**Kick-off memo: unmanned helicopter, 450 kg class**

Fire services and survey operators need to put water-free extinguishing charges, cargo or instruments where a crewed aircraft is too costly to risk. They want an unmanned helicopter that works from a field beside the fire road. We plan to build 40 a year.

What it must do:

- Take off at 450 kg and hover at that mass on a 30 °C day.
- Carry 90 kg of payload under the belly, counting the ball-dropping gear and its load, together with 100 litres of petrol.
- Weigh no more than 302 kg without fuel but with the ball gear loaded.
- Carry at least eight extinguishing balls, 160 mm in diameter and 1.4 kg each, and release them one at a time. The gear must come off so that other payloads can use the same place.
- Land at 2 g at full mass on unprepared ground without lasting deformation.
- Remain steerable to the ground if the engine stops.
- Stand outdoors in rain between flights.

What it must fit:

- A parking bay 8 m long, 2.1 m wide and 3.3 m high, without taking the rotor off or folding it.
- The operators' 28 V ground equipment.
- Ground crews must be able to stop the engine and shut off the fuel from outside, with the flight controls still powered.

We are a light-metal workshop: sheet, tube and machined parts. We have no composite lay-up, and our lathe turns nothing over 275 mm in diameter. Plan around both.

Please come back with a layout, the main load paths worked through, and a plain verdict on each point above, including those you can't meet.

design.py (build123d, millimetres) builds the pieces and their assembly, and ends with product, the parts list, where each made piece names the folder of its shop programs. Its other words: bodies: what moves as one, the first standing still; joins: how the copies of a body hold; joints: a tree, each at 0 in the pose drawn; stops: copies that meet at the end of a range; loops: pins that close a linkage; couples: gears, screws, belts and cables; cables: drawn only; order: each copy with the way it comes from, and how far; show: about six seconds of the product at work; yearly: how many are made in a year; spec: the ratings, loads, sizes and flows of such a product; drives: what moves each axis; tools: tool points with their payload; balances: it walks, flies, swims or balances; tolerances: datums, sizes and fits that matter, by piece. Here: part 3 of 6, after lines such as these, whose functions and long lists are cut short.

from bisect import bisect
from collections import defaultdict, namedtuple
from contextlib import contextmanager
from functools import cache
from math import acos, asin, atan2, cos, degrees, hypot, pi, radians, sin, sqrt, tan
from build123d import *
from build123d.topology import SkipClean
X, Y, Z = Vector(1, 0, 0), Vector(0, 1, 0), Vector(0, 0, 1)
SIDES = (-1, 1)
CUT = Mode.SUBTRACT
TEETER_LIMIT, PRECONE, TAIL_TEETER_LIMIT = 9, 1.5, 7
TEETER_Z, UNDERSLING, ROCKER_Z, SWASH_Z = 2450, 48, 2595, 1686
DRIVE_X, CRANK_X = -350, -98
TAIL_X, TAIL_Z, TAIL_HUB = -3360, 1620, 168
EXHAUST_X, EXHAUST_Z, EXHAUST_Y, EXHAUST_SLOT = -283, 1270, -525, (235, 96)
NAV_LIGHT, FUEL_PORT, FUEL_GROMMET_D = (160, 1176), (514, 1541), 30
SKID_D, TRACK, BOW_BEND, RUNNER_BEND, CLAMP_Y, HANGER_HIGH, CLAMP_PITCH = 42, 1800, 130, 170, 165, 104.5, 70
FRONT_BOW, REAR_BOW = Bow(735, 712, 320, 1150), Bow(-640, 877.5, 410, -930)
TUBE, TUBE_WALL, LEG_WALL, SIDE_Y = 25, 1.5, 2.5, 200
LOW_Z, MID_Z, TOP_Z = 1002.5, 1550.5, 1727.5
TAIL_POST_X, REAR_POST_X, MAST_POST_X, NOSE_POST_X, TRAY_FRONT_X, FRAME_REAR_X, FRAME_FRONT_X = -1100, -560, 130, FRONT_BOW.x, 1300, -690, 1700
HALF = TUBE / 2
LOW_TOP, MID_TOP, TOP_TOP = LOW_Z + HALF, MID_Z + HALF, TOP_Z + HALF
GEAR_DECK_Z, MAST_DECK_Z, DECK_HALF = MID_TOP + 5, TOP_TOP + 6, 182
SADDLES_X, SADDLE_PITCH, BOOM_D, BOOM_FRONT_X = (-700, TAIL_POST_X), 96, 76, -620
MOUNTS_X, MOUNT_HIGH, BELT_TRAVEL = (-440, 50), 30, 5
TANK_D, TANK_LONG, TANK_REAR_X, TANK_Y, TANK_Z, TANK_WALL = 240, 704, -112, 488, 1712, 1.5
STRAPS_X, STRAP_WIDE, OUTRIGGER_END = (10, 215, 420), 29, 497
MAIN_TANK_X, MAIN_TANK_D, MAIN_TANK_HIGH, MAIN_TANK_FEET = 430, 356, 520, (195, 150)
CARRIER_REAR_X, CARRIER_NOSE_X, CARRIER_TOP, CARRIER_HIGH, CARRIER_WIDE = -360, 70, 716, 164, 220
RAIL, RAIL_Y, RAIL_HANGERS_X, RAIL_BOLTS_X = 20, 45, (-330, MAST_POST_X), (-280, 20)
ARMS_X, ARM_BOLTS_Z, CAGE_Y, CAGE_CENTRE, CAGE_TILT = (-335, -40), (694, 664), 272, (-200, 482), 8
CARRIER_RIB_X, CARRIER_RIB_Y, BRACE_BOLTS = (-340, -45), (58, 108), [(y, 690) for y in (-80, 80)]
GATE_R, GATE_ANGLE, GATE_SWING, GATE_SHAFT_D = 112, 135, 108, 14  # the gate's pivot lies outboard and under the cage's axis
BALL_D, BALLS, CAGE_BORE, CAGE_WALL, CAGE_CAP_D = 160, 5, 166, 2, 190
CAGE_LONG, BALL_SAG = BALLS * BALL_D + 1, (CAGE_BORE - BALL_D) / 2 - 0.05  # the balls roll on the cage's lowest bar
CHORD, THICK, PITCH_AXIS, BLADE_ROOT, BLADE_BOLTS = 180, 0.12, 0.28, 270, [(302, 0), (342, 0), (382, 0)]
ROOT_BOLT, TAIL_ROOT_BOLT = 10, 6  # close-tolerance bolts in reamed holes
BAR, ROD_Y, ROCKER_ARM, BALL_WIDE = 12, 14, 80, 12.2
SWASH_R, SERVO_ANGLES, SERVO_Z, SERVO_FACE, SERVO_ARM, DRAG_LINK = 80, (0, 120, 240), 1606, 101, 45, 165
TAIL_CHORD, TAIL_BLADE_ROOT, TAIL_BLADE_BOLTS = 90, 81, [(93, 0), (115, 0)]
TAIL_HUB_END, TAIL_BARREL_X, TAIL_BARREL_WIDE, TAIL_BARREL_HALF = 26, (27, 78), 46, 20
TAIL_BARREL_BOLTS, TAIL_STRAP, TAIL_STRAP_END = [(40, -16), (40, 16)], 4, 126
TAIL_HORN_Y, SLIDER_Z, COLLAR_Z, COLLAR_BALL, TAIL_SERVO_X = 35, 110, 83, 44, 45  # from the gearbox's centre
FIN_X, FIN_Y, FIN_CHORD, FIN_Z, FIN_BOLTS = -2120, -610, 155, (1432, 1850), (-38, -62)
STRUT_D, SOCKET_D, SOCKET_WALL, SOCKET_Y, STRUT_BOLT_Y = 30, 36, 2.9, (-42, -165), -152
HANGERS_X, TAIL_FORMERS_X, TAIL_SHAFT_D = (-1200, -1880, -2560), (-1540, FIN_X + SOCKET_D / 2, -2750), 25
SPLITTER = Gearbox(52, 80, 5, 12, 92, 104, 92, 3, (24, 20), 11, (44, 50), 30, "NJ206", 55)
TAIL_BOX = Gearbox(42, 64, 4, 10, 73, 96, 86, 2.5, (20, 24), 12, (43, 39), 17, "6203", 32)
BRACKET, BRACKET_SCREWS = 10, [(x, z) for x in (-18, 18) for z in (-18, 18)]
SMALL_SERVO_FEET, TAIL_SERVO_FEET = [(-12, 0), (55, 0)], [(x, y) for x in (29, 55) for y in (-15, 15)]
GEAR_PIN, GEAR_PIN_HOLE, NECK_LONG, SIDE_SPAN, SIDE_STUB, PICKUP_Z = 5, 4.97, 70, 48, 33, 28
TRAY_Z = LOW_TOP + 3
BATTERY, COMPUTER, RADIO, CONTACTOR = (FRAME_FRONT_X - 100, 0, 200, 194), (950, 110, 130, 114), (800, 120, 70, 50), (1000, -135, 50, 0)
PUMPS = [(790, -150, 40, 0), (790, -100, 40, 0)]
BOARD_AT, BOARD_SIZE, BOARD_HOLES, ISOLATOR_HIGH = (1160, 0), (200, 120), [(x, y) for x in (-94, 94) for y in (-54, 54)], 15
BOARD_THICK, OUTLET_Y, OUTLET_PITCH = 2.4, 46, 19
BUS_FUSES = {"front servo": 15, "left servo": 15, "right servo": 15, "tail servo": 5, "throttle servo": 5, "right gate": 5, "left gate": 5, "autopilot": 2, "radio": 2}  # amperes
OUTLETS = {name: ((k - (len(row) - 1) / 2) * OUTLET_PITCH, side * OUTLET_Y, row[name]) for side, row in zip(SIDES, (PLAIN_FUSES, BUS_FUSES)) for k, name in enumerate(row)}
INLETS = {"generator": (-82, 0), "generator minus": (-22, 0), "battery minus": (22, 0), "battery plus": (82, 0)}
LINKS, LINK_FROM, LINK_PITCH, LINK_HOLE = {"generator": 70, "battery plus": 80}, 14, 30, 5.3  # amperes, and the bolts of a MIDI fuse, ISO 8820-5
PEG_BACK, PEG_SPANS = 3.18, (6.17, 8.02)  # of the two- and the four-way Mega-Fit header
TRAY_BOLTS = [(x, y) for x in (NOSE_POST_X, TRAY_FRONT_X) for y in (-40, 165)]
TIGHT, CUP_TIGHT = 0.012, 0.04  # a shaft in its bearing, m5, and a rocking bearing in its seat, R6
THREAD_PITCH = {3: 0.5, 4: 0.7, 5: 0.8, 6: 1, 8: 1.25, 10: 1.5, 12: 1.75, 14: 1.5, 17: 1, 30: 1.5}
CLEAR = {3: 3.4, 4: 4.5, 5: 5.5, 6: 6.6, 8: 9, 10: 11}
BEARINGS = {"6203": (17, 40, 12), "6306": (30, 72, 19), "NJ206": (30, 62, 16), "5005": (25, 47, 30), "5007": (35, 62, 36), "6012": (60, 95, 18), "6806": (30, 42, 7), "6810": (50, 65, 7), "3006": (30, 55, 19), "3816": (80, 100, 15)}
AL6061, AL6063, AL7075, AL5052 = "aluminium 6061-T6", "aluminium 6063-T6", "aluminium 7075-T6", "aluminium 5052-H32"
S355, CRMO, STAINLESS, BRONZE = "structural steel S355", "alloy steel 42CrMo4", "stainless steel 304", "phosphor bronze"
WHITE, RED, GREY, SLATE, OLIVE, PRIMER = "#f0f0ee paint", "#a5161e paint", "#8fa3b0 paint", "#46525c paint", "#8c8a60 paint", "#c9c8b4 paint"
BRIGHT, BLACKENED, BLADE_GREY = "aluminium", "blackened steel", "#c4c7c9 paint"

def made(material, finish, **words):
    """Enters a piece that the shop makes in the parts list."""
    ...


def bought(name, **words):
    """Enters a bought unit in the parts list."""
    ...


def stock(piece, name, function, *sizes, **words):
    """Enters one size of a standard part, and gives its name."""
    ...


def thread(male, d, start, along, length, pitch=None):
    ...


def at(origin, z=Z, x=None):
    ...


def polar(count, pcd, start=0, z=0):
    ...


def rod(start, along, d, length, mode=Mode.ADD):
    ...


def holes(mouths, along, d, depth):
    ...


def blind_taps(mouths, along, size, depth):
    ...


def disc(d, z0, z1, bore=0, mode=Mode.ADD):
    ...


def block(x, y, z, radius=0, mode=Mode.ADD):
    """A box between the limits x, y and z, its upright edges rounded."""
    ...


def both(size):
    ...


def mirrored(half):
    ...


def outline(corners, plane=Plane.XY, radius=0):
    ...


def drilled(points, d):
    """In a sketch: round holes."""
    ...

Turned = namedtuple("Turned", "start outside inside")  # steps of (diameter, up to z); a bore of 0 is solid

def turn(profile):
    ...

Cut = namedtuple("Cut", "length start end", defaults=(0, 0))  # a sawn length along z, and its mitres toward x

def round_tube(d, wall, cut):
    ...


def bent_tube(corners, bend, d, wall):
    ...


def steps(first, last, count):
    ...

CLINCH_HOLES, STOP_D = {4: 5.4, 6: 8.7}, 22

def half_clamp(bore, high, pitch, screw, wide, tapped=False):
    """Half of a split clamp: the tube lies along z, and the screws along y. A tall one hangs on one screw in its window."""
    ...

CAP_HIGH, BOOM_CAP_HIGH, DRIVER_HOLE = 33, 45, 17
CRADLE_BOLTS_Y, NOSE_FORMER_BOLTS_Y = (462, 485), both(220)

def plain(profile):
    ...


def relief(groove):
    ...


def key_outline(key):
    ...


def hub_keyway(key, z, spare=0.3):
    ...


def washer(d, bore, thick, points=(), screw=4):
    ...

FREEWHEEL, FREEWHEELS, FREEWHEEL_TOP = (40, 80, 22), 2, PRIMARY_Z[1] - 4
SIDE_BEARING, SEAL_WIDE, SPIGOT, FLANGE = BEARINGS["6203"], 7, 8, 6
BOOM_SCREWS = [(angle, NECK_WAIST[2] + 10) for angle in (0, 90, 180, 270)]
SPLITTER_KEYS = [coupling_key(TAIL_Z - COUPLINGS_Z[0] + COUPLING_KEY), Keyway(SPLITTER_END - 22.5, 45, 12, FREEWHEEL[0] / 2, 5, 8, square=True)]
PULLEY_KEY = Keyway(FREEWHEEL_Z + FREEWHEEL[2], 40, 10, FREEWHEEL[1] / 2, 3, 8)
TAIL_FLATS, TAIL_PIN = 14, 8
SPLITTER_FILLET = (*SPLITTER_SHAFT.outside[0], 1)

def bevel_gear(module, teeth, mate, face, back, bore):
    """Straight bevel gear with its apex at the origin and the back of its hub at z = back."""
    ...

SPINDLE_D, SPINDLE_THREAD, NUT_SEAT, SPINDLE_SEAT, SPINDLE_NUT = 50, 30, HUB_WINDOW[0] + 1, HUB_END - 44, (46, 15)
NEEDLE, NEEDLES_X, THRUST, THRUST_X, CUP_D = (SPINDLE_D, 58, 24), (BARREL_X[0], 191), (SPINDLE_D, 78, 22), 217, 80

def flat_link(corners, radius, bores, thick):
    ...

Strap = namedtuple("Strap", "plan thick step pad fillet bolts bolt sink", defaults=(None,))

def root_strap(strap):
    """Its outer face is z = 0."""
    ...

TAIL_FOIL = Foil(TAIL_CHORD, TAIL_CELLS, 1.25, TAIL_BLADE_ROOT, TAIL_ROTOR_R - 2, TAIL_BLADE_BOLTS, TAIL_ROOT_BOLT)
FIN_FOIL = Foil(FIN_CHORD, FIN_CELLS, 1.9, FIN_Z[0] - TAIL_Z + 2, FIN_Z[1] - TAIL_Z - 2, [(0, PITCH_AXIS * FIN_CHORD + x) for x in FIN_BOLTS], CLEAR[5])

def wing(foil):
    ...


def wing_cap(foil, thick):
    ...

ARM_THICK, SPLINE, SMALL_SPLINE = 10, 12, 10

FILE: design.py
def lever(end, radius):
    """A servo's lever: a square eye at the origin, and half the outline of its end along -x."""
    with BuildSketch(mode=Mode.PRIVATE) as plan:
        add(outline(mirrored([*end, (-SPLINE, SPLINE + 1), (SPLINE + 1, SPLINE + 1)]), radius=radius))
        Rectangle(SPLINE + 0.05, SPLINE + 0.05, mode=CUT)
    extrude(plan.sketch, ARM_THICK, dir=Z)


@made(AL7075, "red anodised aluminium")
def make_servo_arm():
    with BuildPart() as part:
        lever([(-SERVO_ARM - 8, 7)], 6)
        holes([(-SERVO_ARM, 0, 0)], Z, 6, ARM_THICK)
    return part.part


@made(AL6061, BRIGHT)
def make_link_post():
    with BuildPart() as part:
        block(both(20), both(20), (GEAR_DECK_Z, SWASH_Z + 10))
        blind_taps([(0, 0, GEAR_DECK_Z)], Z, 8, 18)
        holes([(10, 0, SWASH_Z)], -X, 6, 20)
    return part.part


# ======== Tail

BOOM_REAR_X = TAIL_X + TAIL_BOX.half + FLANGE
HANGER_BEARING = BEARINGS["6806"]


def round_boom(angle):
    return Vector(0, cos(radians(angle)), sin(radians(angle)))


BOOM_HOLES = [(TAIL_X + z, angle, 6) for angle, z in BOOM_SCREWS]


@made(AL6061, PRIMER)
def make_boom():
    with BuildPart() as part:
        rod((BOOM_REAR_X, 0, 0), X, BOOM_D, BOOM_FRONT_X - BOOM_REAR_X)
        holes([(BOOM_REAR_X, 0, 0)], X, BOOM_D - 4, BOOM_FRONT_X - BOOM_REAR_X)
        for x, angle, screw in BOOM_HOLES:
            holes([X * x], round_boom(angle), CLEAR[screw], BOOM_D)
    return part.part


@made(AL6061, BRIGHT)
def make_boom_saddle():
    return half_clamp(BOOM_D, TAIL_Z - MID_TOP, SADDLE_PITCH, 6, TUBE, True)


@made(AL6061, BRIGHT)
def make_boom_cap():
    return half_clamp(BOOM_D, BOOM_CAP_HIGH, SADDLE_PITCH, 6, TUBE)


TAIL_SHAFT_X = (TAIL_X + TAIL_BOX.seats[1] + NECK_LONG + SIDE_STUB + 6, DRIVE_X - SPLITTER.seats[1] - NECK_LONG - SIDE_STUB - 6)
CROSS_BOLT, CROSS_BOLT_AT = 5, 14  # a fitted bolt through each coupling carries the torque, so far from the tube's end


@made(AL7075, BRIGHT)
def make_tail_shaft():
    with BuildPart() as part:
        disc(TAIL_SHAFT_D, *TAIL_SHAFT_X, TAIL_SHAFT_D - 4)
        holes([(-TAIL_SHAFT_D, 0, z - side * CROSS_BOLT_AT) for side, z in zip(SIDES, TAIL_SHAFT_X)], X, CROSS_BOLT, 2 * TAIL_SHAFT_D)
    return part.part


# Each hanger's bearing is pressed on a turned sleeve, which slides freely over the drawn tube
BEARING_SLEEVE = Turned(-5, [(33, 0), (HANGER_BEARING[0] + TIGHT, 15)], [(TAIL_SHAFT_D + 0.3, 15)])


@made(AL7075, BRIGHT)
def make_bearing_sleeve():
    return plain(BEARING_SLEEVE)


SHAFT_HANGER = Turned(-7, [(BOOM_D - 4.7, 7)], [(38, 0), (HANGER_BEARING[1] + 0.025, 7)])  # H7: a press fit would pinch the thin rings, so retaining compound holds them


# An O-ring holds each hanger in the boom, so that gearbox, shaft and hangers draw out together without opening the cone
O_RING, RING_GROOVE, HANGER_VENT = 3.5, (65.6, -2.075, 2.075), 7


@made(AL6061, BRIGHT)
def make_shaft_hanger():
    with BuildPart() as part:
        turn(SHAFT_HANGER)
        relief(RING_GROOVE)
        holes(polar(3, 54, 90, -7), Z, HANGER_VENT, 14)
    return part.part


# The tail rotor teeters on a pin through its shaft, and the links on the blades' leading sides take pitch off a blade that flaps.
# Hub and spindles are one piece of steel, drawn along z; a blade and its grip pull 14.5 kN
TAIL_SPINDLE_D, TAIL_THREAD, TAIL_THRUST, TAIL_THRUST_X, TAIL_NUT, TAIL_CUP_D = 20, 17, (20, 35, 10), 52, (28, 8), 36
TAIL_NUT_X, YOKE_HALF, YOKE_WIDE = TAIL_THRUST_X + TAIL_THRUST[2], 13, 38
TAIL_SPINDLE_END = TAIL_NUT_X + TAIL_NUT[1] + 0.5
TAIL_YOKE = Turned(-TAIL_SPINDLE_END, [(TAIL_THREAD, -TAIL_NUT_X), (TAIL_SPINDLE_D - 0.04, -TAIL_HUB_END), (47, TAIL_HUB_END), (TAIL_SPINDLE_D - 0.04, TAIL_NUT_X), (TAIL_THREAD, TAIL_SPINDLE_END)], None)
TAIL_RELIEFS = [(TAIL_THREAD - 1.6, *sorted((side * TAIL_NUT_X, side * (TAIL_NUT_X + 1.6)))) for side in SIDES]
YOKE_SLOT = round((TAIL_BOX.shaft / 2 + YOKE_HALF * sin(radians(TAIL_TEETER_LIMIT))) / cos(radians(TAIL_TEETER_LIMIT)), 2), TAIL_BOX.shaft / 2 + 0.3  # its ends are the teeter stops

@made(CRMO, "zinc steel", threads=[thread(True, TAIL_THREAD, Z * side * TAIL_SPINDLE_END, -Z * side, TAIL_NUT[1] - 1.1) for side in SIDES])
def make_tail_hub():
    with BuildPart() as part:
        turn(TAIL_YOKE)
        for groove in TAIL_RELIEFS:
            relief(groove)
        block(both(2 * YOKE_HALF), both(YOKE_WIDE), both(2 * TAIL_SPINDLE_END), mode=Mode.INTERSECT)
        extrude(outline(mirrored([(side * YOKE_SLOT[1], YOKE_SLOT[0]) for side in SIDES]), Plane.YZ, 3.5), YOKE_HALF, both=True, mode=CUT)
        holes([(0, -YOKE_WIDE / 2, 0)], Y, TAIL_PIN + 2, YOKE_WIDE)
    return part.part


TAIL_HORN = (TAIL_BARREL_X[0], TAIL_BARREL_X[0] + 16), (-TAIL_HORN_Y - 6, 0), both(10)


@made(AL7075, OLIVE)
def make_tail_barrel():
    x0, x1 = TAIL_BARREL_X
    with BuildPart() as part:
        block(TAIL_BARREL_X, both(TAIL_BARREL_WIDE), both(2 * TAIL_BARREL_HALF))
        block(*TAIL_HORN)
        fillet([edge for edge in part.edges().filter_by(Axis.Z) if (edge.center() - Vector(TAIL_HORN[0][1], -TAIL_BARREL_WIDE / 2)).length < 0.1], 7.5)
        holes([(x0, 0, 0)], X, TAIL_SPINDLE_D + 2, x1 - x0)
        holes([(TAIL_THRUST_X, 0, 0)], X, TAIL_CUP_D, x1 - x0)
        holes([(x, y, -TAIL_BARREL_HALF) for x, y in TAIL_BARREL_BOLTS], Z, TAIL_ROOT_BOLT, 2 * TAIL_BARREL_HALF)
        blind_taps([(x0, -TAIL_HORN_Y, 0)], X, 4, 12)
    return part.part


TAIL_ROOT_STRAP = Strap([(TAIL_BARREL_X[0] + 3, TAIL_BARREL_WIDE / 2), (TAIL_THRUST_X, TAIL_BARREL_WIDE / 2), (TAIL_BLADE_ROOT + 4, 12), (TAIL_STRAP_END, 9)], TAIL_STRAP,
                        TAIL_BLADE_ROOT, TAIL_BARREL_HALF - TAIL_CHORD * THICK / 2, 2.5, TAIL_BARREL_BOLTS + TAIL_BLADE_BOLTS, TAIL_ROOT_BOLT)


@made(AL7075, WHITE)
def make_tail_strap():
    return root_strap(TAIL_ROOT_STRAP)


@made(AL6063, WHITE)
def make_tail_blade():
    return wing(TAIL_FOIL)


@made(AL5052, RED)
def make_tail_blade_cap():
    return wing_cap(TAIL_FOIL, 2)


SMALL_BALL_WIDE = 10
CROSSHEAD_HALF = TAIL_BARREL_X[0] - SMALL_BALL_WIDE
# The blades twist toward flat pitch, and pull the crosshead outward with 410 N in the hover and 575 N at 20 degrees. A nut clamps crosshead, spacer and
# inner ring against the slider's flange; the outer ring pulls on the collar's lip, and a circlip holds it at negative pitch. The servo gives 670 N.
# Its pin stands on one side of the collar, so the bearing is sized for a tilting moment
COLLAR_BEARING = BEARINGS["3006"]
COLLAR_SEAT = -5, COLLAR_BEARING[2] - 5  # the bearing's faces, from the pin
SLIDER_D, SLIDER_FLANGE_D, SLIDER_NUT, CROSSHEAD_TOP = COLLAR_BEARING[0], 36, (45, 7), SLIDER_Z + 5
SLIDER_END = CROSSHEAD_TOP + SLIDER_NUT[1] + 1.5
PITCH_SLIDER = Turned(COLLAR_Z + COLLAR_SEAT[0] - 3, [(SLIDER_FLANGE_D, COLLAR_Z + COLLAR_SEAT[0]), (SLIDER_D + TIGHT, SLIDER_END)], [(TAIL_BOX.shaft + 0.08, SLIDER_END)])
SLIDER_RELIEF = (SLIDER_D - 2.3, CROSSHEAD_TOP - 2.15, CROSSHEAD_TOP + 1)
SLIDER_SPACER = Turned(COLLAR_Z + COLLAR_SEAT[1], [(SLIDER_FLANGE_D, SLIDER_Z - 5)], [(SLIDER_D + 0.1, SLIDER_Z - 5)])
SLIDER_KEYWAY = (5.1, 10.7)


@made(AL7075, BRIGHT)
def make_slider_spacer():
    return plain(SLIDER_SPACER)


@made(BRONZE, "bronze", threads=[thread(True, SLIDER_D, Z * SLIDER_END, -Z, SLIDER_END - SLIDER_RELIEF[2])])
def make_pitch_slider():
    with BuildPart() as part:
        turn(PITCH_SLIDER)
        relief(SLIDER_RELIEF)
        block((0, SLIDER_KEYWAY[1]), both(SLIDER_KEYWAY[0]), (0, 200), mode=CUT)
    return part.part


@made(AL7075, OLIVE)
def make_crosshead():
    with BuildPart() as part:
        with BuildSketch():
            half = [(20, 8), (CROSSHEAD_HALF, 26), (CROSSHEAD_HALF, TAIL_HORN_Y + 6), (0, TAIL_HORN_Y + 6), (-20, 12)]
            add(outline(half + [(-x, -y) for x, y in half], radius=2))
            drilled([(0, 0)], SLIDER_D)
        extrude(amount=5, both=True)
        for side in SIDES:
            blind_taps([(side * CROSSHEAD_HALF, side * TAIL_HORN_Y, 0)], -X * side, 4, 11)
    return part.part


BALL_FLOAT = 1  # the ball slides on its pin as the collar turns
COLLAR_FACE, PIVOT = COLLAR_BALL - ARM_THICK / 2 - BALL_FLOAT, (6, 14, 6)
COLLAR_D, COLLAR_LIP_D, COLLAR_ENDS, CIRCLIP = 65, 50, (COLLAR_SEAT[0] - 4, COLLAR_SEAT[1] + 2), 2
CIRCLIP_GROOVE = (58, COLLAR_SEAT[0] - 2.15, COLLAR_SEAT[0])  # DIN 472


@made(AL7075, OLIVE)
def make_pitch_collar():
    low, high = COLLAR_ENDS
    with BuildPart() as part:
        with BuildSketch(Plane.XY.offset(low)):
            Circle(COLLAR_D / 2)
            add(outline([(-8, -COLLAR_FACE), (8, -COLLAR_FACE), (23, -22.5), (-23, -22.5)]))
            Circle(COLLAR_LIP_D / 2, mode=CUT)
        extrude(amount=high - low)
        holes([(0, 0, low)], Z, COLLAR_BEARING[1] - 0.02, COLLAR_SEAT[1] - low)
        disc(*CIRCLIP_GROOVE, mode=CUT)
        holes([(0, -COLLAR_FACE, 0)], Y, 5, COLLAR_FACE)
    return part.part


@bought("circlip DIN 472 55 x 2", material="spring steel", finish=BLACKENED, flexible=True)
def make_collar_circlip():
    with BuildPart() as part:
        disc(CIRCLIP_GROOVE[0], 0, CIRCLIP, 48)
        block((0, COLLAR_D), both(8), (0, CIRCLIP), mode=CUT)
    return part.part


@made(AL7075, OLIVE)
def make_tail_arm():
    with BuildPart() as part:
        lever([(-TAIL_SERVO_X - 10, 9.5)], 7)
        holes([(-TAIL_SERVO_X, 0, 0)], Z, PIVOT[1] - 0.03, ARM_THICK)
    return part.part


@made(AL7075, PRIMER)
def make_servo_bracket():
    """In the tail gearbox's x and z. It lies under the case, and the servo hangs from it by its face."""
    near, far, side = TAIL_SERVO_X + 20, TAIL_SERVO_X + 63, COLLAR_Z - 22
    corners = [(-26, -26), (28, -26), (36, 28), (72, 28), (far, side), (far, COLLAR_Z + 22), (near, COLLAR_Z + 22), (near, side), (10, side), (-26, 26)]
    return flat_link(corners, 5, [(BRACKET_SCREWS + [(TAIL_SERVO_X + x, COLLAR_Z + y) for x, y in TAIL_SERVO_FEET], CLEAR[5]), ([(0, 0)], 26)], BRACKET)


@made(AL6061, WHITE)
def make_strut_socket():
    with BuildPart() as part:
        disc(SOCKET_D, -SOCKET_Y[0], -SOCKET_Y[1], SOCKET_D - 2 * SOCKET_WALL)
        holes([(-20, 0, -STRUT_BOLT_Y)], X, 6.1, 40)
    return part.part


FIN_FACE = -FIN_Y - FIN_CHORD * THICK / 2
FIN_PLATE = 3


@made(AL6061, WHITE)
def make_fin_strut():
    with BuildPart() as part:
        disc(STRUT_D, -SOCKET_Y[0] + 20, FIN_FACE - FIN_PLATE, STRUT_D - 4)
        holes([(-20, 0, -STRUT_BOLT_Y)], X, 6.1, 40)
    return part.part


@made(AL6061, BRIGHT)
def make_fin_plate():
    return flat_link(mirrored([(-140, 9), (-20, 19), (20, 19)]), 7, [([(x, 0) for x in FIN_BOLTS], CLEAR[5])], FIN_PLATE)


@made(AL6063, RED)
def make_fin():
    return wing(FIN_FOIL)


@made(AL5052, RED)
def make_fin_cap():
    return wing_cap(FIN_FOIL, 2)


# ======== Engine bed and exhaust

ENGINE_FEET, THROTTLE_AT = [(x, y) for x in (-170, 70) for y in (-78, 78)], (-60, 150)  # from the crankshaft


@made(AL6061, BRIGHT)
def make_engine_plate():
    rear, front, half = MOUNTS_X[0] - 22, MOUNTS_X[1] + 22, SIDE_Y + 20
    with BuildPart() as part:
        with BuildSketch():
            add(outline(mirrored([(rear, half), (rear + 50, half), (-300, 172), (-20, 172), (front - 50, half), (front, half)]), radius=15))
            drilled([(CRANK_X + x, y) for x, y in ENGINE_FEET], CLEAR[10])
            with Locations(*[(x, side * SIDE_Y) for x in MOUNTS_X for side in SIDES]):
                SlotOverall(CLEAR[10] + BELT_TRAVEL, CLEAR[10], mode=CUT)
            drilled([(CRANK_X + THROTTLE_AT[0] + x, THROTTLE_AT[1]) for x, _ in SMALL_SERVO_FEET], CLEAR[4])
            drilled([(CRANK_X - 50, 0)], 180)
            drilled([(-375, y) for y in (-75, 75)], 120)
        extrude(amount=10, dir=Z)
    return part.part


ENGINE_MOUNT = Turned(0, [(36, MOUNT_HIGH)], [(CLEAR[10], MOUNT_HIGH)])


@made(AL6061, BRIGHT)
def make_engine_mount():
    return plain(ENGINE_MOUNT)


HEADER_D, CHAMBER_D, STINGER_D, PIPE_WALL, MANIFOLD_Y = 50, 90, 36, 1.5, -190
HEADER_LEAN, HEADER_DROP, HEADER_BEND, CONE_CORNER = 18, 165, 85, 3
DIFFUSER, SEGMENT, BELLY, BAFFLE, STINGER = 95, Cut(48, -15.5, 15.5), Cut(285, -15.5, -13), 150, 42
OUTLET_D, OUTLET_LONG, HEADER_COLLAR, SHIELD_SIZE = 54, 36, (56, 2.9, 20), (170, 44)
COLLAR_SEGMENT = Cut(22, 0, 15.5)
TAIL_SEGMENT = Cut(30, 13, 0)


def exhaust_places():
    """Where each length of the exhaust starts: z runs with the gas, and x lies in the plane of the bends."""
    down = Vector(-sin(radians(HEADER_LEAN)), 0, -cos(radians(HEADER_LEAN)))
    place = at(Vector(EXHAUST_X, EXHAUST_Y, EXHAUST_Z) + down * HEADER_DROP, down, Y.cross(down) * -1)
    out = []
    for cut in (Cut(DIFFUSER), COLLAR_SEGMENT, SEGMENT, SEGMENT, SEGMENT, BELLY, TAIL_SEGMENT, Cut(BAFFLE), Cut(STINGER), Cut(OUTLET_LONG)):
        out.append(place)
        place = place * Pos(0, 0, cut.length) * Rot(0, -2 * cut.end, 0)
    return out


HEADER_CORNERS = [Vector(EXHAUST_X, MANIFOLD_Y + 25, EXHAUST_Z), Vector(EXHAUST_X, EXHAUST_Y, EXHAUST_Z), exhaust_places()[0].position]


@made(STAINLESS, "#4a3f3a paint")
def make_exhaust_header():
    with BuildPart() as part:
        bent_tube(HEADER_CORNERS, HEADER_BEND, HEADER_D, 2)
    return part.part


def cone_line(d0, d1, long, depth=0):
    """(radius, z) of a spun cone's inside, or so far out from it: the hole in its flat end, start, middle and end of the corner, and the rim."""
    centre, rim = Vector(d0 / 2, PIPE_WALL + CONE_CORNER), Vector(d1 / 2 - PIPE_WALL, long)
    last = atan2(*tuple(rim - centre)[1::-1]) - acos(CONE_CORNER / (rim - centre).length)
    ways = [Vector(cos(a), sin(a)) for a in steps(-pi / 2, last, 2)]
    return [Vector(d0 / 2 - 2, PIPE_WALL - depth), *(centre + way * (CONE_CORNER + depth) for way in ways), rim + ways[-1] * depth]


def cone(d0, d1, long):
    lines = [cone_line(d0, d1, long, depth) for depth in (0, PIPE_WALL)]
    with BuildPart() as part:
        with BuildSketch(Plane.XZ):
            with BuildLine():
                for line in lines:
                    Line(line[:2])
                    ThreePointArc(line[1:4])
                    Line(line[3:])
                for k in (0, -1):
                    Line([line[k] for line in lines])
            make_face()
        revolve(axis=Axis.Z)
    return part.part


@made(STAINLESS, "stainless steel")
def make_diffuser_cone():
    return cone(HEADER_D, CHAMBER_D, DIFFUSER)


@made(STAINLESS, "stainless steel")
def make_baffle_cone():
    return cone(STINGER_D, CHAMBER_D, BAFFLE)


def pipe(d, cut):
    with BuildPart() as part:
        round_tube(d, PIPE_WALL, cut)
    return part.part


@made(STAINLESS, "stainless steel")
def make_first_segment():
    return pipe(CHAMBER_D, COLLAR_SEGMENT)


@made(STAINLESS, "stainless steel")
def make_bend_segment():
    return pipe(CHAMBER_D, SEGMENT)


@made(STAINLESS, "stainless steel")
def make_exhaust_belly():
    return pipe(CHAMBER_D, BELLY)


@made(STAINLESS, "stainless steel")
def make_last_segment():
    return pipe(CHAMBER_D, TAIL_SEGMENT)


@made(STAINLESS, "#4a3f3a paint")
def make_stinger():
    return pipe(STINGER_D, Cut(STINGER))


@made(STAINLESS, "#4a3f3a paint")
def make_outlet_flare():
    return cone(STINGER_D, OUTLET_D, OUTLET_LONG)


@made(STAINLESS, "#4a3f3a paint")
def make_header_collar():
    d, wall, long = HEADER_COLLAR
    with BuildPart() as part:
        disc(d, 0, long, d - 2 * wall)
    return part.part


@made(STAINLESS, "#4a3f3a paint")
def make_heat_shield():
    """It hangs from the stay, between the chamber and the shell."""
    long, wide = SHIELD_SIZE
    with BuildPart() as part:
        with BuildSketch():
            with Locations((long / 2 - wide, 0)):
                SlotOverall(long, wide)
            drilled([(0, 0)], CLEAR[8])
        extrude(amount=PIPE_WALL)
    return part.part


# ======== Tanks. A barrel lies along z; it is rolled and butt-welded.

PORT_D, BOSS_D, FILLER_D = 15, 20, 44
OUTLET_AT, FILLER_AT = FUEL_PORT[0] - TANK_REAR_X - 2, 45
INLET_ANGLE, INLET_Z = 50, MAIN_TANK_HIGH - 35  # where the shoulder tanks' hoses enter the main tank


def barrel(d, long):
    disc(d, 0, long, d - 2 * TANK_WALL)


@made(AL5052, WHITE)
def make_tank_barrel():
    with BuildPart() as part:
        barrel(TANK_D, TANK_LONG)
        holes([(0, 0, OUTLET_AT)], -Y, BOSS_D + 0.5, TANK_D)
        holes([(0, 0, FILLER_AT)], Y, FILLER_D + 1, TANK_D)
    return part.part


@made(AL5052, WHITE)
def make_tank_end():
    return washer(TANK_D, 0, 2)


@made(S355, SLATE)
def make_cradle_plate():
    """In y and z, outboard positive."""
    centre, r = Vector(TANK_Y, TANK_Z), TANK_D / 2 + 1
    rim = [centre + Vector(sin(radians(a)), -cos(radians(a))) * r for a in (-16, 12, 42)]
    corners = [rim[2], rim[2] + Vector(5, -6), (OUTRIGGER_END + 2, MID_Z - 22), (447, MID_Z - 36), (447, MID_Z + 18), rim[0]]
    with BuildPart() as part:
        with BuildSketch():
            with BuildLine():
                ThreePointArc(*rim)
                Polyline(*corners)
            make_face()
            drilled([(y, MID_Z) for y in CRADLE_BOLTS_Y], CLEAR[6])
            drilled([(474, 1577), (500, 1577)], 17)
            drilled([(522, 1581)], 11)
        extrude(amount=2, dir=Z)
    return part.part


@made(AL5052, "#d8c24a paint")
def make_main_barrel():
    with BuildPart() as part:
        barrel(MAIN_TANK_D, MAIN_TANK_HIGH)
        for side in SIDES:
            holes([(0, 0, INLET_Z)], Vector(polar(1, 2, side * INLET_ANGLE)[0]), PORT_D, MAIN_TANK_D)
    return part.part


TANK_FOOT_BOLTS = [(a * MAIN_TANK_FEET[0], b * MAIN_TANK_FEET[1]) for a in SIDES for b in SIDES]
VALVE_AT, SENDER_AT, VENT_AT = (100, -70), (60, 60), (-100, 0)


@made(AL5052, "#d8c24a paint")
def make_tank_floor():
    return flat_link(mirrored([(-MAIN_TANK_FEET[0] - 14, DECK_HALF + 2), (MAIN_TANK_FEET[0] + 14, DECK_HALF + 2)]), 14, [(TANK_FOOT_BOLTS, CLEAR[6])], 3)


@made(AL5052, "#d8c24a paint")
def make_tank_lid():
    with BuildPart() as part:
        with BuildSketch():
            Circle(MAIN_TANK_D / 2)
            drilled([VALVE_AT, SENDER_AT], BOSS_D + 0.2)
            drilled([VENT_AT], PORT_D)
        extrude(amount=2)
    return part.part


DIP_D, DIP_WALL, DIP_LONG = 12, 1.5, MAIN_TANK_HIGH - 6  # the pumps draw from 6 over the floor


@made(AL6061, BRIGHT)
def make_dip_tube():
    with BuildPart() as part:
        disc(DIP_D, 0, DIP_LONG, DIP_D - 2 * DIP_WALL)
    return part.part


# ======== Belly carrier. Its plates are drawn in the aircraft's x and z, or y and z.

CARRIER_R, CARRIER_Z, CARRIER_WALL = CARRIER_HIGH / 2, CARRIER_TOP - CARRIER_HIGH / 2, 2
RAIL_X = (RAIL_HANGERS_X[0] - HALF, RAIL_HANGERS_X[1] + HALF)


@made(AL6061, SLATE)
def make_rail_hanger():
    with BuildPart() as part:
        with BuildSketch():
            add(outline([(-60, CARRIER_TOP + 1), (60, CARRIER_TOP + 1), (60, LOW_TOP), (-60, LOW_TOP)], radius=8))
            drilled([(side * RAIL_Y, z) for side in SIDES for z in (CARRIER_TOP + RAIL / 2, LOW_Z)], CLEAR[8])
            drilled([(0, 935)], 76)
        extrude(amount=5)
    return part.part


@made(AL6061, SLATE)
def make_payload_rail():
    with BuildPart() as part:
        block(RAIL_X, both(RAIL), both(RAIL))
        for x, way in zip(RAIL_X, (X, -X)):
            blind_taps([(x, 0, 0)], way, 8, 20)
        holes([(x, 0, RAIL / 2) for x in RAIL_BOLTS_X], -Z, CLEAR[6], RAIL)
    return part.part


def carrier_side(inset):
    r = CARRIER_R - inset
    top, foot = Vector(CARRIER_NOSE_X, CARRIER_Z + r), Vector(CARRIER_NOSE_X, CARRIER_Z - r)
    rear = X * (CARRIER_REAR_X - CARRIER_NOSE_X)
    return Face(Wire([Edge.make_three_point_arc(foot, (CARRIER_NOSE_X + r, CARRIER_Z), top), *Wire.make_polygon([top, top + rear, foot + rear, foot], close=False).edges()]))


@made(AL5052, RED)
def make_carrier_wrap():
    with BuildPart() as part:
        extrude(Plane.XZ * carrier_side(0), CARRIER_WIDE / 2, both=True)
        extrude(Plane.XZ * carrier_side(CARRIER_WALL), CARRIER_WIDE, both=True, mode=CUT)
        holes([(x, side * RAIL_Y, CARRIER_TOP) for x in RAIL_BOLTS_X for side in SIDES], -Z, CLINCH_HOLES[6], CARRIER_WALL)
    return part.part


@made(AL5052, RED)
def make_carrier_cheek():
    with BuildPart() as part:
        extrude(carrier_side(0), 3, dir=Z)
    return part.part


@made(AL5052, RED)
def make_carrier_back():
    return flat_link(mirrored([(-CARRIER_WIDE / 2 - 3, CARRIER_R), (CARRIER_WIDE / 2 + 3, CARRIER_R)]), 2, [([(y, CARRIER_Z - z) for y, z in BRACE_BOLTS], CLINCH_HOLES[6])], CARRIER_WALL)


@made(AL5052, SLATE)
def make_carrier_rib():
    (x0, x1), wide = CARRIER_RIB_X, CARRIER_RIB_Y[1] - CARRIER_RIB_Y[0]
    with BuildPart() as part:
        block((x0, x1), both(wide), (0, 5), 4)
        for a, b in zip(edges := steps(x0 + 5, x1 - 5, 4), edges[1:]):
            block((a + 5, b - 5), both(wide - 18), (0, 5), 4, CUT)
    return part.part


# Two V-shaped stays hold the carrier from the rear bow's clamps
BRACE, BRACE_BEND, BRACE_BAR, BRACE_TAB, BRACE_FOOT, BRACE_FOOT_HALF = 3, 4, 14, 24, 678, 105
BRACE_EYE = (REAR_BOW.x + CLAMP_PITCH / 2, REAR_BOW.z - CAP_HIGH)
BRACE_LINE = [Vector(BRACE_EYE[0] - 12, 0, BRACE_EYE[1]), Vector(BRACE_EYE[0] + 18, 0, BRACE_EYE[1]), Vector(CARRIER_REAR_X - CARRIER_WALL, 0, CARRIER_TOP - 6), Vector(CARRIER_REAR_X - CARRIER_WALL, 0, BRACE_FOOT)]  # its upper face
BRACE_WAYS = [(b - a).normalized() for a, b in zip(BRACE_LINE, BRACE_LINE[1:])]
BRACE_ANGLES = [a.get_angle(b) for a, b in zip(BRACE_WAYS, BRACE_WAYS[1:])]
BRACE_SETBACKS = [0, *((BRACE_BEND + BRACE) * tan(radians(angle) / 2) for angle in BRACE_ANGLES), 0]
BRACE_RUNS = [(b - a).length - s - t for a, b, s, t in zip(BRACE_LINE, BRACE_LINE[1:], BRACE_SETBACKS, BRACE_SETBACKS[1:])]


def brace_runs():
    """The plate's three flat runs, as (plane, faces), each with x along the run from its start."""
    tab, slope, foot = BRACE_RUNS
    ends, half = [(CLAMP_Y - BRACE_TAB / 2, CLAMP_Y + BRACE_TAB / 2), (-BRACE_FOOT_HALF, BRACE_FOOT_HALF)], BRACE_FOOT_HALF
    with BuildSketch(mode=Mode.PRIVATE) as tabs:
        with Locations(*[(tab / 2, side * CLAMP_Y) for side in SIDES]):
            Rectangle(tab, BRACE_TAB)
        drilled([(BRACE_EYE[0] - BRACE_LINE[0].X, side * CLAMP_Y) for side in SIDES], CLEAR[8])
    with BuildSketch(mode=Mode.PRIVATE) as bars:
        for side in SIDES:
            corners = [(0, ends[0][0]), (0, ends[0][1]), (8, ends[0][1]), (slope - 10, half), (slope, half), (slope, 0), (slope - 10, 0), (8, ends[0][0])]
            add(outline([(x, side * y) for x, y in corners][::-side]))
            apex, outer, inner = Vector(46, CLAMP_Y - 13), Vector(slope - 10, half - BRACE_BAR), Vector(slope - 10, BRACE_BAR + 2)
            for first, last in ((0.02, 0.68), (0.73, 1)):
                window = [apex + (end - apex) * share for end, share in ((outer, first), (outer, last), (inner, last), (inner, first))]
                add(outline([(p.X, side * p.Y) for p in window]), mode=CUT)
    with BuildSketch(mode=Mode.PRIVATE) as feet_:
        Rectangle(foot, 2 * half, align=(Align.MIN, Align.CENTER))
        drilled([(foot - z + BRACE_FOOT, y) for y, z in BRACE_BOLTS], CLEAR[6])
    planes = [Plane(start + way * setback, x_dir=way, z_dir=way.cross(Y)) for start, way, setback in zip(BRACE_LINE, BRACE_WAYS, BRACE_SETBACKS)]
    return list(zip(planes, (sketch.sketch.faces() for sketch in (tabs, bars, feet_))))


BRACE_BENDS_Y = [[(side * CLAMP_Y - BRACE_TAB / 2, side * CLAMP_Y + BRACE_TAB / 2) for side in SIDES], [both(2 * BRACE_FOOT_HALF)]]


@made(AL5052, SLATE)
def make_carrier_brace():
    runs = brace_runs()
    with BuildPart() as part:
        for plane, faces in runs:
            extrude([plane * face for face in faces], BRACE, dir=-plane.z_dir)
        for (plane, _), angle, spans in zip(runs[1:], BRACE_ANGLES, BRACE_BENDS_Y):
            axis = Axis(plane.origin - plane.z_dir * (BRACE + BRACE_BEND), -Y)
            add([Solid.revolve(plane * outline([(0, y0, 0), (0, y1, 0), (0, y1, -BRACE), (0, y0, -BRACE)]), angle, axis) for y0, y1 in spans])
    return part.part


ARM_ROOT, ARM_TIP, ARM = CARRIER_WIDE / 2 + 3, CAGE_Y - 2, 10


@made(AL6061, RED)
def make_carrier_arm():
    with BuildPart() as part:
        with BuildSketch():
            add(outline([(ARM_ROOT, 600), (ARM_TIP, 652), (ARM_TIP, 706), (ARM_ROOT, 706)]))
            add(outline([(ARM_ROOT + 14, 622), (178, 639), (178, 692), (ARM_ROOT + 14, 692)], radius=6), mode=CUT)
            add(outline([(190, 643), (238, 659), (238, 692), (190, 692)], radius=6), mode=CUT)
        extrude(amount=ARM, dir=Z)
        blind_taps([(ARM_TIP, z, ARM / 2) for z in ARM_BOLTS_Z], -X, 6, 15)
    return part.part


ARM_GUSSET, ARM_GUSSET_Z = 3, 696


@made(AL5052, RED)
def make_arm_gusset():
    """It stays a front arm against the cheek."""
    with BuildPart() as part:
        extrude(outline([(0, 0), (90, 0), (90, 6), (6, 90), (0, 90)]), ARM_GUSSET, dir=Z)
    return part.part


CAGE_D = CAGE_BORE + 2 * CAGE_WALL


@made(AL5052, RED)
def make_cage_hanger():
    cage_top = lambda x: (x, CAGE_CENTRE[1] + (x - CAGE_CENTRE[0]) * tan(radians(CAGE_TILT)) + CAGE_D / 2 / cos(radians(CAGE_TILT)))
    lift = lambda x, h: (x, cage_top(x)[1] + h)
    rear, front = ARMS_X
    corners = [cage_top(rear - 14), cage_top(rear + 14), lift(rear + 14, 26), lift(front - 14, 22), cage_top(front - 14), cage_top(front + 14), (front + 14, 706), (front - 14, 706),
               lift(front - 14, 54), lift(rear + 14, 62), (rear + 14, 706), (rear - 14, 706)]
    with BuildPart() as part:
        with BuildSketch():
            add(outline(corners))
            drilled([(x, z) for x in ARMS_X for z in ARM_BOLTS_Z], CLEAR[6])
            drilled([lift(x, 41) for x in steps(rear + 40, front - 40, 6)], 17)
        extrude(amount=4, dir=Z)
    return part.part


CAGE_SPREAD, CAGE_WINDOWS, HOOP_WIDE, END_HOOP = 62, (53, 143, 233, 323), 44, 24  # angle of each window, and where they lie round the cage
HOOPS = [round(CAGE_LONG / 2 + (x - CAGE_CENTRE[0] + CAGE_D / 2 * sin(radians(CAGE_TILT))) / cos(radians(CAGE_TILT))) for x in ARMS_X]  # under the hanger's legs
HOOP_EDGES = [0, END_HOOP, *(z + side * HOOP_WIDE / 2 for z in HOOPS for side in SIDES), CAGE_LONG - END_HOOP, CAGE_LONG]


@made(AL5052, RED)
def make_cage():
    with SkipClean(), BuildPart() as part:
        spread, ends = CAGE_SPREAD, HOOP_EDGES
        wall = lambda z0, z1: outline([(CAGE_BORE / 2, z0), (CAGE_D / 2, z0), (CAGE_D / 2, z1), (CAGE_BORE / 2, z1)], Plane.XZ)
        hoops = [Rot(0, 0, angle - spread / 2) * Solid.revolve(wall(z0, z1), spread, Axis.Z) for z0, z1 in zip(ends[::2], ends[1::2]) for angle in CAGE_WINDOWS]
        bars = [Rot(0, 0, angle + spread / 2) * Solid.revolve(wall(0, CAGE_LONG), 90 - spread, Axis.Z) for angle in CAGE_WINDOWS]
        add(bars + hoops)
    return part.part


LID, LID_PIN = 3, (12, 32)


@made(AL5052, RED)
def make_cage_lid():
    return washer(CAGE_CAP_D, 0, LID)


@made(AL6061, RED)
def make_lid_pin():
    with BuildPart() as part:
        disc(LID_PIN[0], 0, LID_PIN[1])
    return part.part


# The balls roll aft against a gate. A servo turns the gate's shaft, and a sector on the shaft swings in behind the first ball before the gate
# lets it go: one stroke drops one ball. These pieces are drawn round the shaft, with the cage's axis at x = -GATE_R
RING, GATE, GATE_BOSS, GATE_FLANGE = 5, 4, 15, 1
STOP_Z, STOP_R, STOP_SECTOR = (175, 190), 44, (41, 115)  # angles from the way to the cage's axis, with the gate shut
GATE_SQUARE, GATE_SQUARE_LONG, GATE_SERVO_Z = SMALL_SPLINE, 7, STOP_Z[1] + 3
GATE_Z = -RING - GATE_FLANGE - GATE


def gate_outline():
    lean = asin((CAGE_CAP_D / 2 - GATE_BOSS) / GATE_R)
    large, small = ([Vector(x + r * sin(lean), side * r * cos(lean)) for side in SIDES] for x, r in ((-GATE_R, CAGE_CAP_D / 2), (0, GATE_BOSS)))
    arcs = [Edge.make_three_point_arc(large[0], (-GATE_R - CAGE_CAP_D / 2, 0), large[1]), Edge.make_three_point_arc(small[0], (GATE_BOSS, 0), small[1])]
    return Face(Wire(arcs + [Edge.make_line(a, b) for a, b in zip(large, small)]))


@made(AL5052, RED)
def make_cage_ring():
    with BuildPart() as part:
        extrude(gate_outline(), RING, dir=Z)
        holes([(-GATE_R, 0, 0)], Z, CAGE_BORE + 1, RING)
        holes([(0, 0, 0)], Z, GATE_SHAFT_D + 2, RING)
    return part.part


@made(AL5052, RED)
def make_cage_gate():
    with BuildPart() as part:
        extrude(gate_outline(), GATE, dir=Z)
        holes([(x - GATE_R, y, 0) for x, y, _ in polar(4, 104, 45)], Z, 40, GATE)
        holes([(0, 0, 0)], Z, GATE_SHAFT_D + 0.1, GATE)
    return part.part


GATE_SHAFT = Turned(GATE_Z, [(GATE_SHAFT_D - 0.05, STOP_Z[0] + GATE_SQUARE_LONG)], None)
GATE_GROOVE = (12, 0.1, 1.6)  # the shaft's square bears 115 MPa with the servo stalled


@made(AL6061, RED)
def make_gate_shaft():
    with BuildPart() as part:
        turn(GATE_SHAFT)
        relief(GATE_GROOVE)
        with BuildSketch(Plane.XY.offset(STOP_Z[0])):
            Circle(GATE_SHAFT_D)
            Rectangle(GATE_SQUARE, GATE_SQUARE, mode=CUT)
        extrude(amount=GATE_SQUARE_LONG, mode=CUT)
    return part.part


@made(AL6061, RED)
def make_ball_stop():
    with BuildPart() as part:
        with BuildSketch() as plan:
            with BuildLine():
                arc = CenterArc((0, 0), STOP_R, 180 - STOP_SECTOR[1], STOP_SECTOR[1] - STOP_SECTOR[0])
                Polyline(arc @ 1, (-11, -11), (11, -11), arc @ 0)
            make_face()
            fillet(plan.vertices(), 3)
            Rectangle(GATE_SQUARE + 0.05, GATE_SQUARE + 0.05, mode=CUT)
        extrude(amount=STOP_Z[1] - STOP_Z[0], dir=Z)
    return part.part


@made(AL5052, RED)
def make_gate_bracket():
    """It is welded across two bars of the cage, and carries the servo either way up."""
    rim = [Vector(-GATE_R, 0) + Vector(polar(1, CAGE_D, angle)[0]) for angle in (-52, 0, 52)]
    with BuildPart() as part:
        with BuildSketch():
            with BuildLine():
                ThreePointArc(*rim)
                Polyline(rim[2], rim[2] + Vector(8, 6), (10, 66), (12, -22), rim[0] + Vector(10, -4), rim[0])
            make_face()
            drilled([(y, x) for x, y in SMALL_SERVO_FEET], CLEAR[4])
        extrude(amount=GATE, dir=Z)
    return part.part


# ======== Avionics

def feet(unit):
    x, y, long, wide = unit
    return sorted({(x + a * long / 2, y + b * wide / 2) for a in SIDES for b in SIDES})


BOARD_POSTS = [(BOARD_AT[0] + x, BOARD_AT[1] + y) for x, y in BOARD_HOLES]
TRAY_WINDOWS = [(BOARD_AT[0] + x, y) for x in (-55, 55) for y in (-118, 0, 118)] + [(x, -10) for x in (800, 900, 1000)] + [(900, -118)]


@made(AL5052, BRIGHT)
def make_avionics_tray():
    bores = [(TRAY_BOLTS, CLEAR[5]), ([p for unit in (COMPUTER, RADIO, CONTACTOR, *PUMPS) for p in feet(unit)], CLEAR[4]), (BOARD_POSTS, CLEAR[3]), (TRAY_WINDOWS, 88), ([COMPUTER[:2]], 60)]
    return flat_link(mirrored([(NOSE_POST_X - HALF, DECK_HALF), (TRAY_FRONT_X + HALF, DECK_HALF)]), 8, bores, TRAY_Z - LOW_TOP)


# The board is given a conformal coat, as the nose bay is vented and not sealed
@made("FR4", "green")
def make_power_board():
    with BuildPart() as part:
        with BuildSketch():
            Rectangle(*BOARD_SIZE)
            drilled(BOARD_HOLES, 3.2)
            drilled([(x + PEG_BACK, y + s * PEG_SPANS[1]) if name in BUS_FUSES else (x + s * PEG_SPANS[0], y - PEG_BACK) for name, (x, y, _) in OUTLETS.items() for s in SIDES], 3)
            drilled([(s * (INLETS["battery plus"][0] - LINK_FROM - k * LINK_PITCH), 0) for s in SIDES for k in (0, 1)], LINK_HOLE)
        extrude(amount=BOARD_THICK)
    return part.part


# ======== Standard parts and bought units

SOCKET_HEADS = {3: (5.5, 2.5), 4: (7, 3), 5: (8.5, 4), 6: (10, 5), 8: (13, 6), 10: (16, 8)}  # head, key
NUTS = {4: (7, 5), 5: (8, 6.2), 6: (10, 7), 8: (13, 9.2), 10: (16, 11.4)}  # across flats, height


def hexagon(flats, z0, z1, mode=Mode.ADD):
    extrude(outline(polar(6, flats / cos(pi / 6), 0, z0)), z1 - z0, dir=Z, mode=mode)

def screw_shape(size, long, button):
    head, key = SOCKET_HEADS[size]
    high = 0.55 * size if button else size
    r = {4: 3.8, 5: 4.75, 6: 5.25, 8: 7}[size] if button else head / 2
    crown = [(r, 0.15 * high), (0.75 * r, 0.68 * high), (0.45 * r, high)] if button else [(r, 0.9 * high), (0.9 * r, high)]
    with BuildPart() as part:
        revolve(outline([(0, -long), (size / 2 - 0.4, -long), (size / 2, 0.4 - long), (size / 2, 0), (r, 0), *crown, (0, high)], Plane.XZ), Axis.Z)
        hexagon(key - 0.5 - (size > 4) / 2 if button else key, 0.45 * high, high, CUT)
    return part.part


def screw(size, long, button=False):
    return stock(f"{'Button' if button else 'Cap'} screw M{size}x{long}", f"{'ISO7380' if button else 'ISO4762'} M{size}x{long}", screw_shape, size, long, button)


def bolt_shape(size, long):
    with BuildPart() as part:
        disc(size, -long, 0)
        hexagon(NUTS[size][0], 0, 0.64 * size)
    return part.part


def bolt(size, long):
    """Threaded up to its head."""
    return stock(f"Hexagon bolt M{size}x{long}", f"ISO4017 M{size}x{long}", bolt_shape, size, long)


def fitted_shape(size, long):
    with BuildPart() as part:
        turn(Turned(-long, [(size - 0.02, 0)], None))
        hexagon(NUTS[size][0], 0, 0.6 * size)
    return part.part


def fitted_bolt(size, grip):
    """Its ground shank fills the whole grip, and only the nut is on thread."""
    threaded = round(NUTS[size][1] + 2 * THREAD_PITCH[size])
    return stock(f"Fitted bolt M{size}x{grip:g}", f"close-tolerance hexagon bolt M{size}, 1100 MPa, short thread, grip {grip:g}", fitted_shape, size, grip + threaded,
                 material=CRMO, finish="zinc steel", threads=[thread(True, size, -Z * (grip - 0.5), -Z, threaded + 0.5)])


def nut_shape(size, high, collar):
    with BuildPart() as part:
        hexagon(NUTS[size][0], 0, high * (0.74 if collar else 1))
        disc(NUTS[size][0] * 0.94, 0, high)
        holes([(0, 0, 0)], Z, size, high)
    return part.part


def lock_nut(size):
    return stock(f"Lock nut M{size}", f"ISO7040 M{size}", nut_shape, size, NUTS[size][1], True)


def thin_nut(size):
    return stock(f"Thin nut M{size}", f"ISO4035 M{size}", nut_shape, size, size / 2, False)


def sleeve(*rings):
    """Stacked rings of (diameter, z0, z1, bore)."""
    with BuildPart() as part:
        for ring in rings:
            disc(*ring)
    return part.part


def clinch_nut(size):
    shank, (body, high) = CLINCH_HOLES[size], {4: (7.9, 2), 6: (11, 4)}[size]
    return stock(f"Clinch nut M{size}", f"CLINCH M{size}", sleeve, (shank, -0.9, 0, size), (body, 0, high, size))


def dowel(d, long):
    return stock(f"Dowel {d}x{long}", f"ISO2338 {d}x{long}", plain, Turned(0, [(d, long)], None))


def stud(size, long):
    return stock(f"Link rod M{size}x{long}", f"ROD M{size}x{long}", plain, Turned(-long, [(size, 0)], None))


def race(code, outer):
    bore, d, wide = BEARINGS[code]
    gap = bore + (d - bore) * 0.32
    ridge = (gap + 1.5, wide * 0.3, wide * 0.7)
    with BuildPart() as part:
        if outer:
            disc(d, 0, wide, gap + 0.1)
            disc(ridge[0] + 0.1, ridge[1] - 0.03, ridge[2] + 0.03, mode=CUT)
        else:
            disc(gap, 0, wide, bore)
            disc(*ridge, bore)
            if code == SPLITTER.bearing:
                chamfer(part.edges().filter_by(GeomType.CIRCLE).group_by(SortBy.RADIUS)[0], SPLITTER_FILLET[2])
    return part.part


def bearing(code):
    kind = {"30": "double-row angular contact ball bearing ", "38": "double-row angular contact ball bearing ", "50": "double-row cylindrical roller bearing NNF "}.get(code[:2], "deep groove ball bearing ")
    sizes = " x ".join(map(str, BEARINGS[code]))
    name = f"BEARING {code}" if code == "6203" else f"cylindrical roller bearing {code}, {sizes}" if code == "NJ206" else f"sealed {kind}{code}-2RS, {sizes}"
    return [stock(f"Bearing {code} {ring} ring", name, race, code, ring == "outer", finish="steel") for ring in ("inner", "outer")]


def thrust_bearing(name, bore, d, wide):
    """Shaft washer with the rollers, and housing washer."""
    return [stock(f"Thrust {bore} shaft washer", name, sleeve, (d, wide * 0.7, wide, bore), (d - 4, wide * 0.3, wide, bore), material="bearing steel 100Cr6", finish="steel"),
            stock(f"Thrust {bore} housing washer", name, sleeve, (d, 0, wide * 0.3, bore + 1), material="bearing steel 100Cr6", finish="steel")]


def bush(bore, long, flange=0, play=0):
    d = bore + 2
    rings = [(d, -long, 0, bore + play)] + [(d + 6, 0, flange, bore + play)] * bool(flange)
    return stock(f"{'Flanged bush' if flange else 'Bush'} {bore}x{long}", f"PTFE-lined {'flanged ' * bool(flange)}bronze bush {bore} x {d} x {long + flange}", sleeve, *rings, material=BRONZE, finish="bronze")


@bought("sealed drawn cup needle bearing HK5024-2RS, 50 x 58 x 24", material="bearing steel 100Cr6", finish="steel", grams=85)
def make_needle_bearing():
    bore, d, wide = NEEDLE
    return sleeve((d, 0, wide, bore + 0.03))


@bought("PTFE-lined thrust washer 50 x 68 x 1.2", material=BRONZE, finish="bronze")
def make_grip_washer():
    return sleeve((68, 0, 1.2, SPINDLE_D + 0.3))


@bought("self-locking thin hexagon nut M30 x 1.5, class 05", material=CRMO, finish="zinc steel", threads=[thread(False, SPINDLE_THREAD, (0, 0, 0), Z, SPINDLE_NUT[1])])
def make_spindle_nut():
    with BuildPart() as part:
        hexagon(SPINDLE_NUT[0], 0, SPINDLE_NUT[1])
        holes([(0, 0, 0)], Z, SPINDLE_THREAD, SPINDLE_NUT[1])
    return part.part


@bought("O-ring 65 x 3.5, NBR", material="rubber NBR", finish="black rubber")
def make_hanger_ring():
    with BuildPart() as part:
        Torus((RING_GROOVE[0] + O_RING) / 2, O_RING / 2)
    return part.part


@bought("retaining washer DIN 6799 12", material=STAINLESS, finish="stainless steel")
def make_gate_clip():
    with BuildPart() as part:
        disc(23, 0, 1.3, GATE_GROOVE[0])
        block((0, 12), both(10.5), (0, 1.3), mode=CUT)
    return part.part


def lip_seal(bore, d):
    name = f"radial shaft seal {bore} x {d} x {SEAL_WIDE}, NBR" if bore else f"sealing end cap {d} x {SEAL_WIDE}, NBR"
    piece = f"Lip seal {bore}x{d}" if bore else "Sealing cap" if d == TAIL_BOX.seal else f"Grip cap {d}"
    return stock(piece, name, sleeve, (d, 0, SEAL_WIDE, d - 3), (d, SEAL_WIDE - 2, SEAL_WIDE, bore), material="rubber NBR", finish="black rubber")


def slotted_nut_shape(bore, d, high):
    with BuildPart() as part:
        disc(d, 0, high, bore)
        with PolarLocations(d / 2, 4):
            Box(5, 6, 3 * high, mode=CUT)
    return part.part


def slotted_nut(code, bore, pitch, d, high):
    return stock(f"Shaft nut {code}", f"self-locking shaft nut {code}, M{bore} x {pitch}", slotted_nut_shape, bore, d, high, material="steel C45", finish="steel", threads=[thread(False, bore, (0, 0, 0), Z, high, pitch)])


def key_shape(key):
    with BuildPart() as part:
        extrude(Face.make_rect(key.long, key.wide) if key.square else key_outline(key), key.high, dir=Z)
    return part.part


def feather_key(key):
    return stock(f"Key {key.wide}x{key.long}", f"parallel key DIN 6885 {'AB'[key.square]} {key.wide} x {key.high} x {key.long}", key_shape, key, material="steel C45", finish="steel")


RodEnd = namedtuple("RodEnd", "ball wide neck eye thick shank reach")
ROD_ENDS = {6: RodEnd(13, BALL_WIDE, 8.2, 19, 6.4, 9, 28), 4: RodEnd(9.6, SMALL_BALL_WIDE, 5.8, 14, 4.6, 7, 21)}


def rod_end_shape(size, eye):
    e = ROD_ENDS[size]
    with BuildPart() as part:
        if eye:
            rod(-X * e.thick / 2, X, e.eye, e.thick)
            rod(Z * (e.eye / 2 - 1.5), Z, e.shank, e.reach - e.eye / 2 + 1.5)
            Sphere(e.ball / 2 + 0.02, rotation=(0, 90, 0), mode=CUT)
            holes([Z * e.reach], -Z, size, e.reach - e.eye / 2 - 1)
        else:
            Sphere(e.ball / 2, rotation=(0, 90, 0))
            block(both(e.wide), both(20), both(20), mode=Mode.INTERSECT)
            rod(-X * e.wide / 2, X, e.neck, e.wide)
            holes([-X * e.wide / 2], X, size + 0.02, e.wide)
    return part.part


def rod_end(size):
    name, e = f"rod end M{size}, female, wide ball, PTFE-lined", ROD_ENDS[size]
    return [stock(f"Rod end M{size} ball", name, rod_end_shape, size, False, material="bearing steel 100Cr6", finish="chrome"),
            stock(f"Rod end M{size} eye", name, rod_end_shape, size, True, material="steel C45", finish="zinc steel", threads=[thread(False, size, Z * e.reach, -Z, e.reach - e.eye / 2 - 1)])]


def bevel(box, k):
    teeth, mate, bore = box.teeth[k], box.teeth[1 - k], (box.shaft, 17)[k]
    return stock(f"Bevel gear m{box.module} z{teeth}", f"case-hardened bevel gear, module {box.module}, {teeth} teeth, face {box.face}, bore {bore}", bevel_gear, box.module, teeth, mate, box.face, box.seats[k], bore,
                 material="case-hardening steel 16MnCr5", finish="steel")


@bought("ISO4026 M5x8")
def make_set_screw():
    with BuildPart() as part:
        turn(Turned(-8, [(5, 0)], None))
        hexagon(2.5, -2.4, 0, CUT)
    return part.part


@bought("oil sight plug M12 with seal", material="brass C360", finish="brass", threads=[thread(True, 12, (0, 0, 0), -Z, 8)])
def make_oil_plug():
    with BuildPart() as part:
        disc(12, -8, 0)
        hexagon(17, 0, 6)
    return part.part


PICKUP_REACH = 13  # its tip stands about 1 mm off the bevel gear's teeth


@bought("Hall-effect gear tooth sensor M8, 28 V 10 mA", material=STAINLESS, finish="stainless steel", grams=25, threads=[thread(True, 8, (0, 0, 0), -Z, PICKUP_REACH)])
def make_speed_pickup():
    with BuildPart() as part:
        disc(8, -PICKUP_REACH, 26)
        hexagon(13, 0, 8)
    return part.part


TAIL_PIN_LONG = 40


@bought("shoulder screw ISO 7379 8 x 40, M6", material=CRMO, finish=BLACKENED, threads=[thread(True, 6, (0, 0, -TAIL_PIN_LONG), -Z, 11)])
def make_tail_teeter_pin():
    with BuildPart() as part:
        turn(Turned(-TAIL_PIN_LONG - 11, [(6, -TAIL_PIN_LONG), (TAIL_PIN - 0.03, 0), (13, 5.5)], None))
        hexagon(4, 2.2, 5.5, CUT)
    return part.part


@bought("shoulder screw ISO 7379 6 x 12, M5", material=CRMO, finish=BLACKENED, threads=[thread(True, 5, (0, 0, -12), -Z, 9.5)])
def make_collar_pin():
    with BuildPart() as part:
        turn(Turned(-21.5, [(5, -12), (5.98, 0), (10, 4.5)], None))
        hexagon(3, 2, 4.5, CUT)
    return part.part


PIVOT_BEARING = "spherical plain bearing GE 6 UK, 6 x 14 x 6, PTFE-lined"


@bought(PIVOT_BEARING, material="bearing steel 100Cr6", finish="chrome")
def make_pivot_ball():
    with BuildPart() as part:
        Sphere(5)
        disc(PIVOT[1], *both(PIVOT[2]), PIVOT[0], Mode.INTERSECT)
    return part.part


@bought(PIVOT_BEARING, material="bearing steel 100Cr6", finish="steel")
def make_pivot_ring():
    with BuildPart() as part:
        disc(PIVOT[1], -2, 2)
        Sphere(5.02, mode=CUT)
    return part.part


@bought("weld nut DIN 929 M10", material=S355, finish=PRIMER, threads=[thread(False, 10, (0, 0, 0), Z, 8)])
def make_weld_nut():
    return nut_shape(10, 8, False)


def spacer_shape(size, flats, long, male):
    with BuildPart() as part:
        hexagon(flats, 0, long)
        if male:
            disc(size, -male, 0)
        holes([(0, 0, long)], -Z, size, 10 if male else long)
    return part.part


def hex_spacer(size, flats, long, male=0):
    threads = [thread(False, size, Z * long, -Z, 10 if male else long)] + [thread(True, size, (0, 0, 0), -Z, male)] * bool(male)
    return stock(f"Spacer M{size}x{long}", f"hexagon spacer M{size} x {long}" + ", male-female" * bool(male), spacer_shape, size, flats, long, male, material=STAINLESS, finish="stainless steel", threads=threads)


def isolator_shape(size, d):
    with BuildPart() as part:
        disc(d, 0, ISOLATOR_HIGH)
        disc(d, 3, ISOLATOR_HIGH - 3, d - 1.5, CUT)
        for z, way in ((0, Z), (ISOLATOR_HIGH, -Z)):
            holes([Z * z], way, size, 6)
    return part.part


def isolator(size, d, stiffness):
    threads = [thread(False, size, Z * z, way, 6) for z, way in ((0, Z), (ISOLATOR_HIGH, -Z))]
    return stock(f"Isolator M{size}", f"rubber vibration isolator {d} x {ISOLATOR_HIGH}, {stiffness} N/mm, with two steel inserts M{size}", isolator_shape, size, d, material="silicone", finish="black rubber", threads=threads)


@bought("sprag freewheel CSK40PP, 40 x 80 x 22, keyways inside and outside, 325 Nm", material="bearing steel 100Cr6", finish="steel", grams=500)
def make_freewheel():
    with BuildPart() as part:
        disc(FREEWHEEL[1], 0, FREEWHEEL[2], FREEWHEEL[0])
        for z in (0, FREEWHEEL[2] - 0.6):
            disc(70, z, z + 0.6, 54, CUT)
        hub_keyway(SPLITTER_KEYS[1], (0, FREEWHEEL[2]))
        block((-FREEWHEEL[1], PULLEY_KEY.deep - PULLEY_KEY.radius + 0.1), both(PULLEY_KEY.wide + 0.04), (0, FREEWHEEL[2]), mode=CUT)
    return part.part
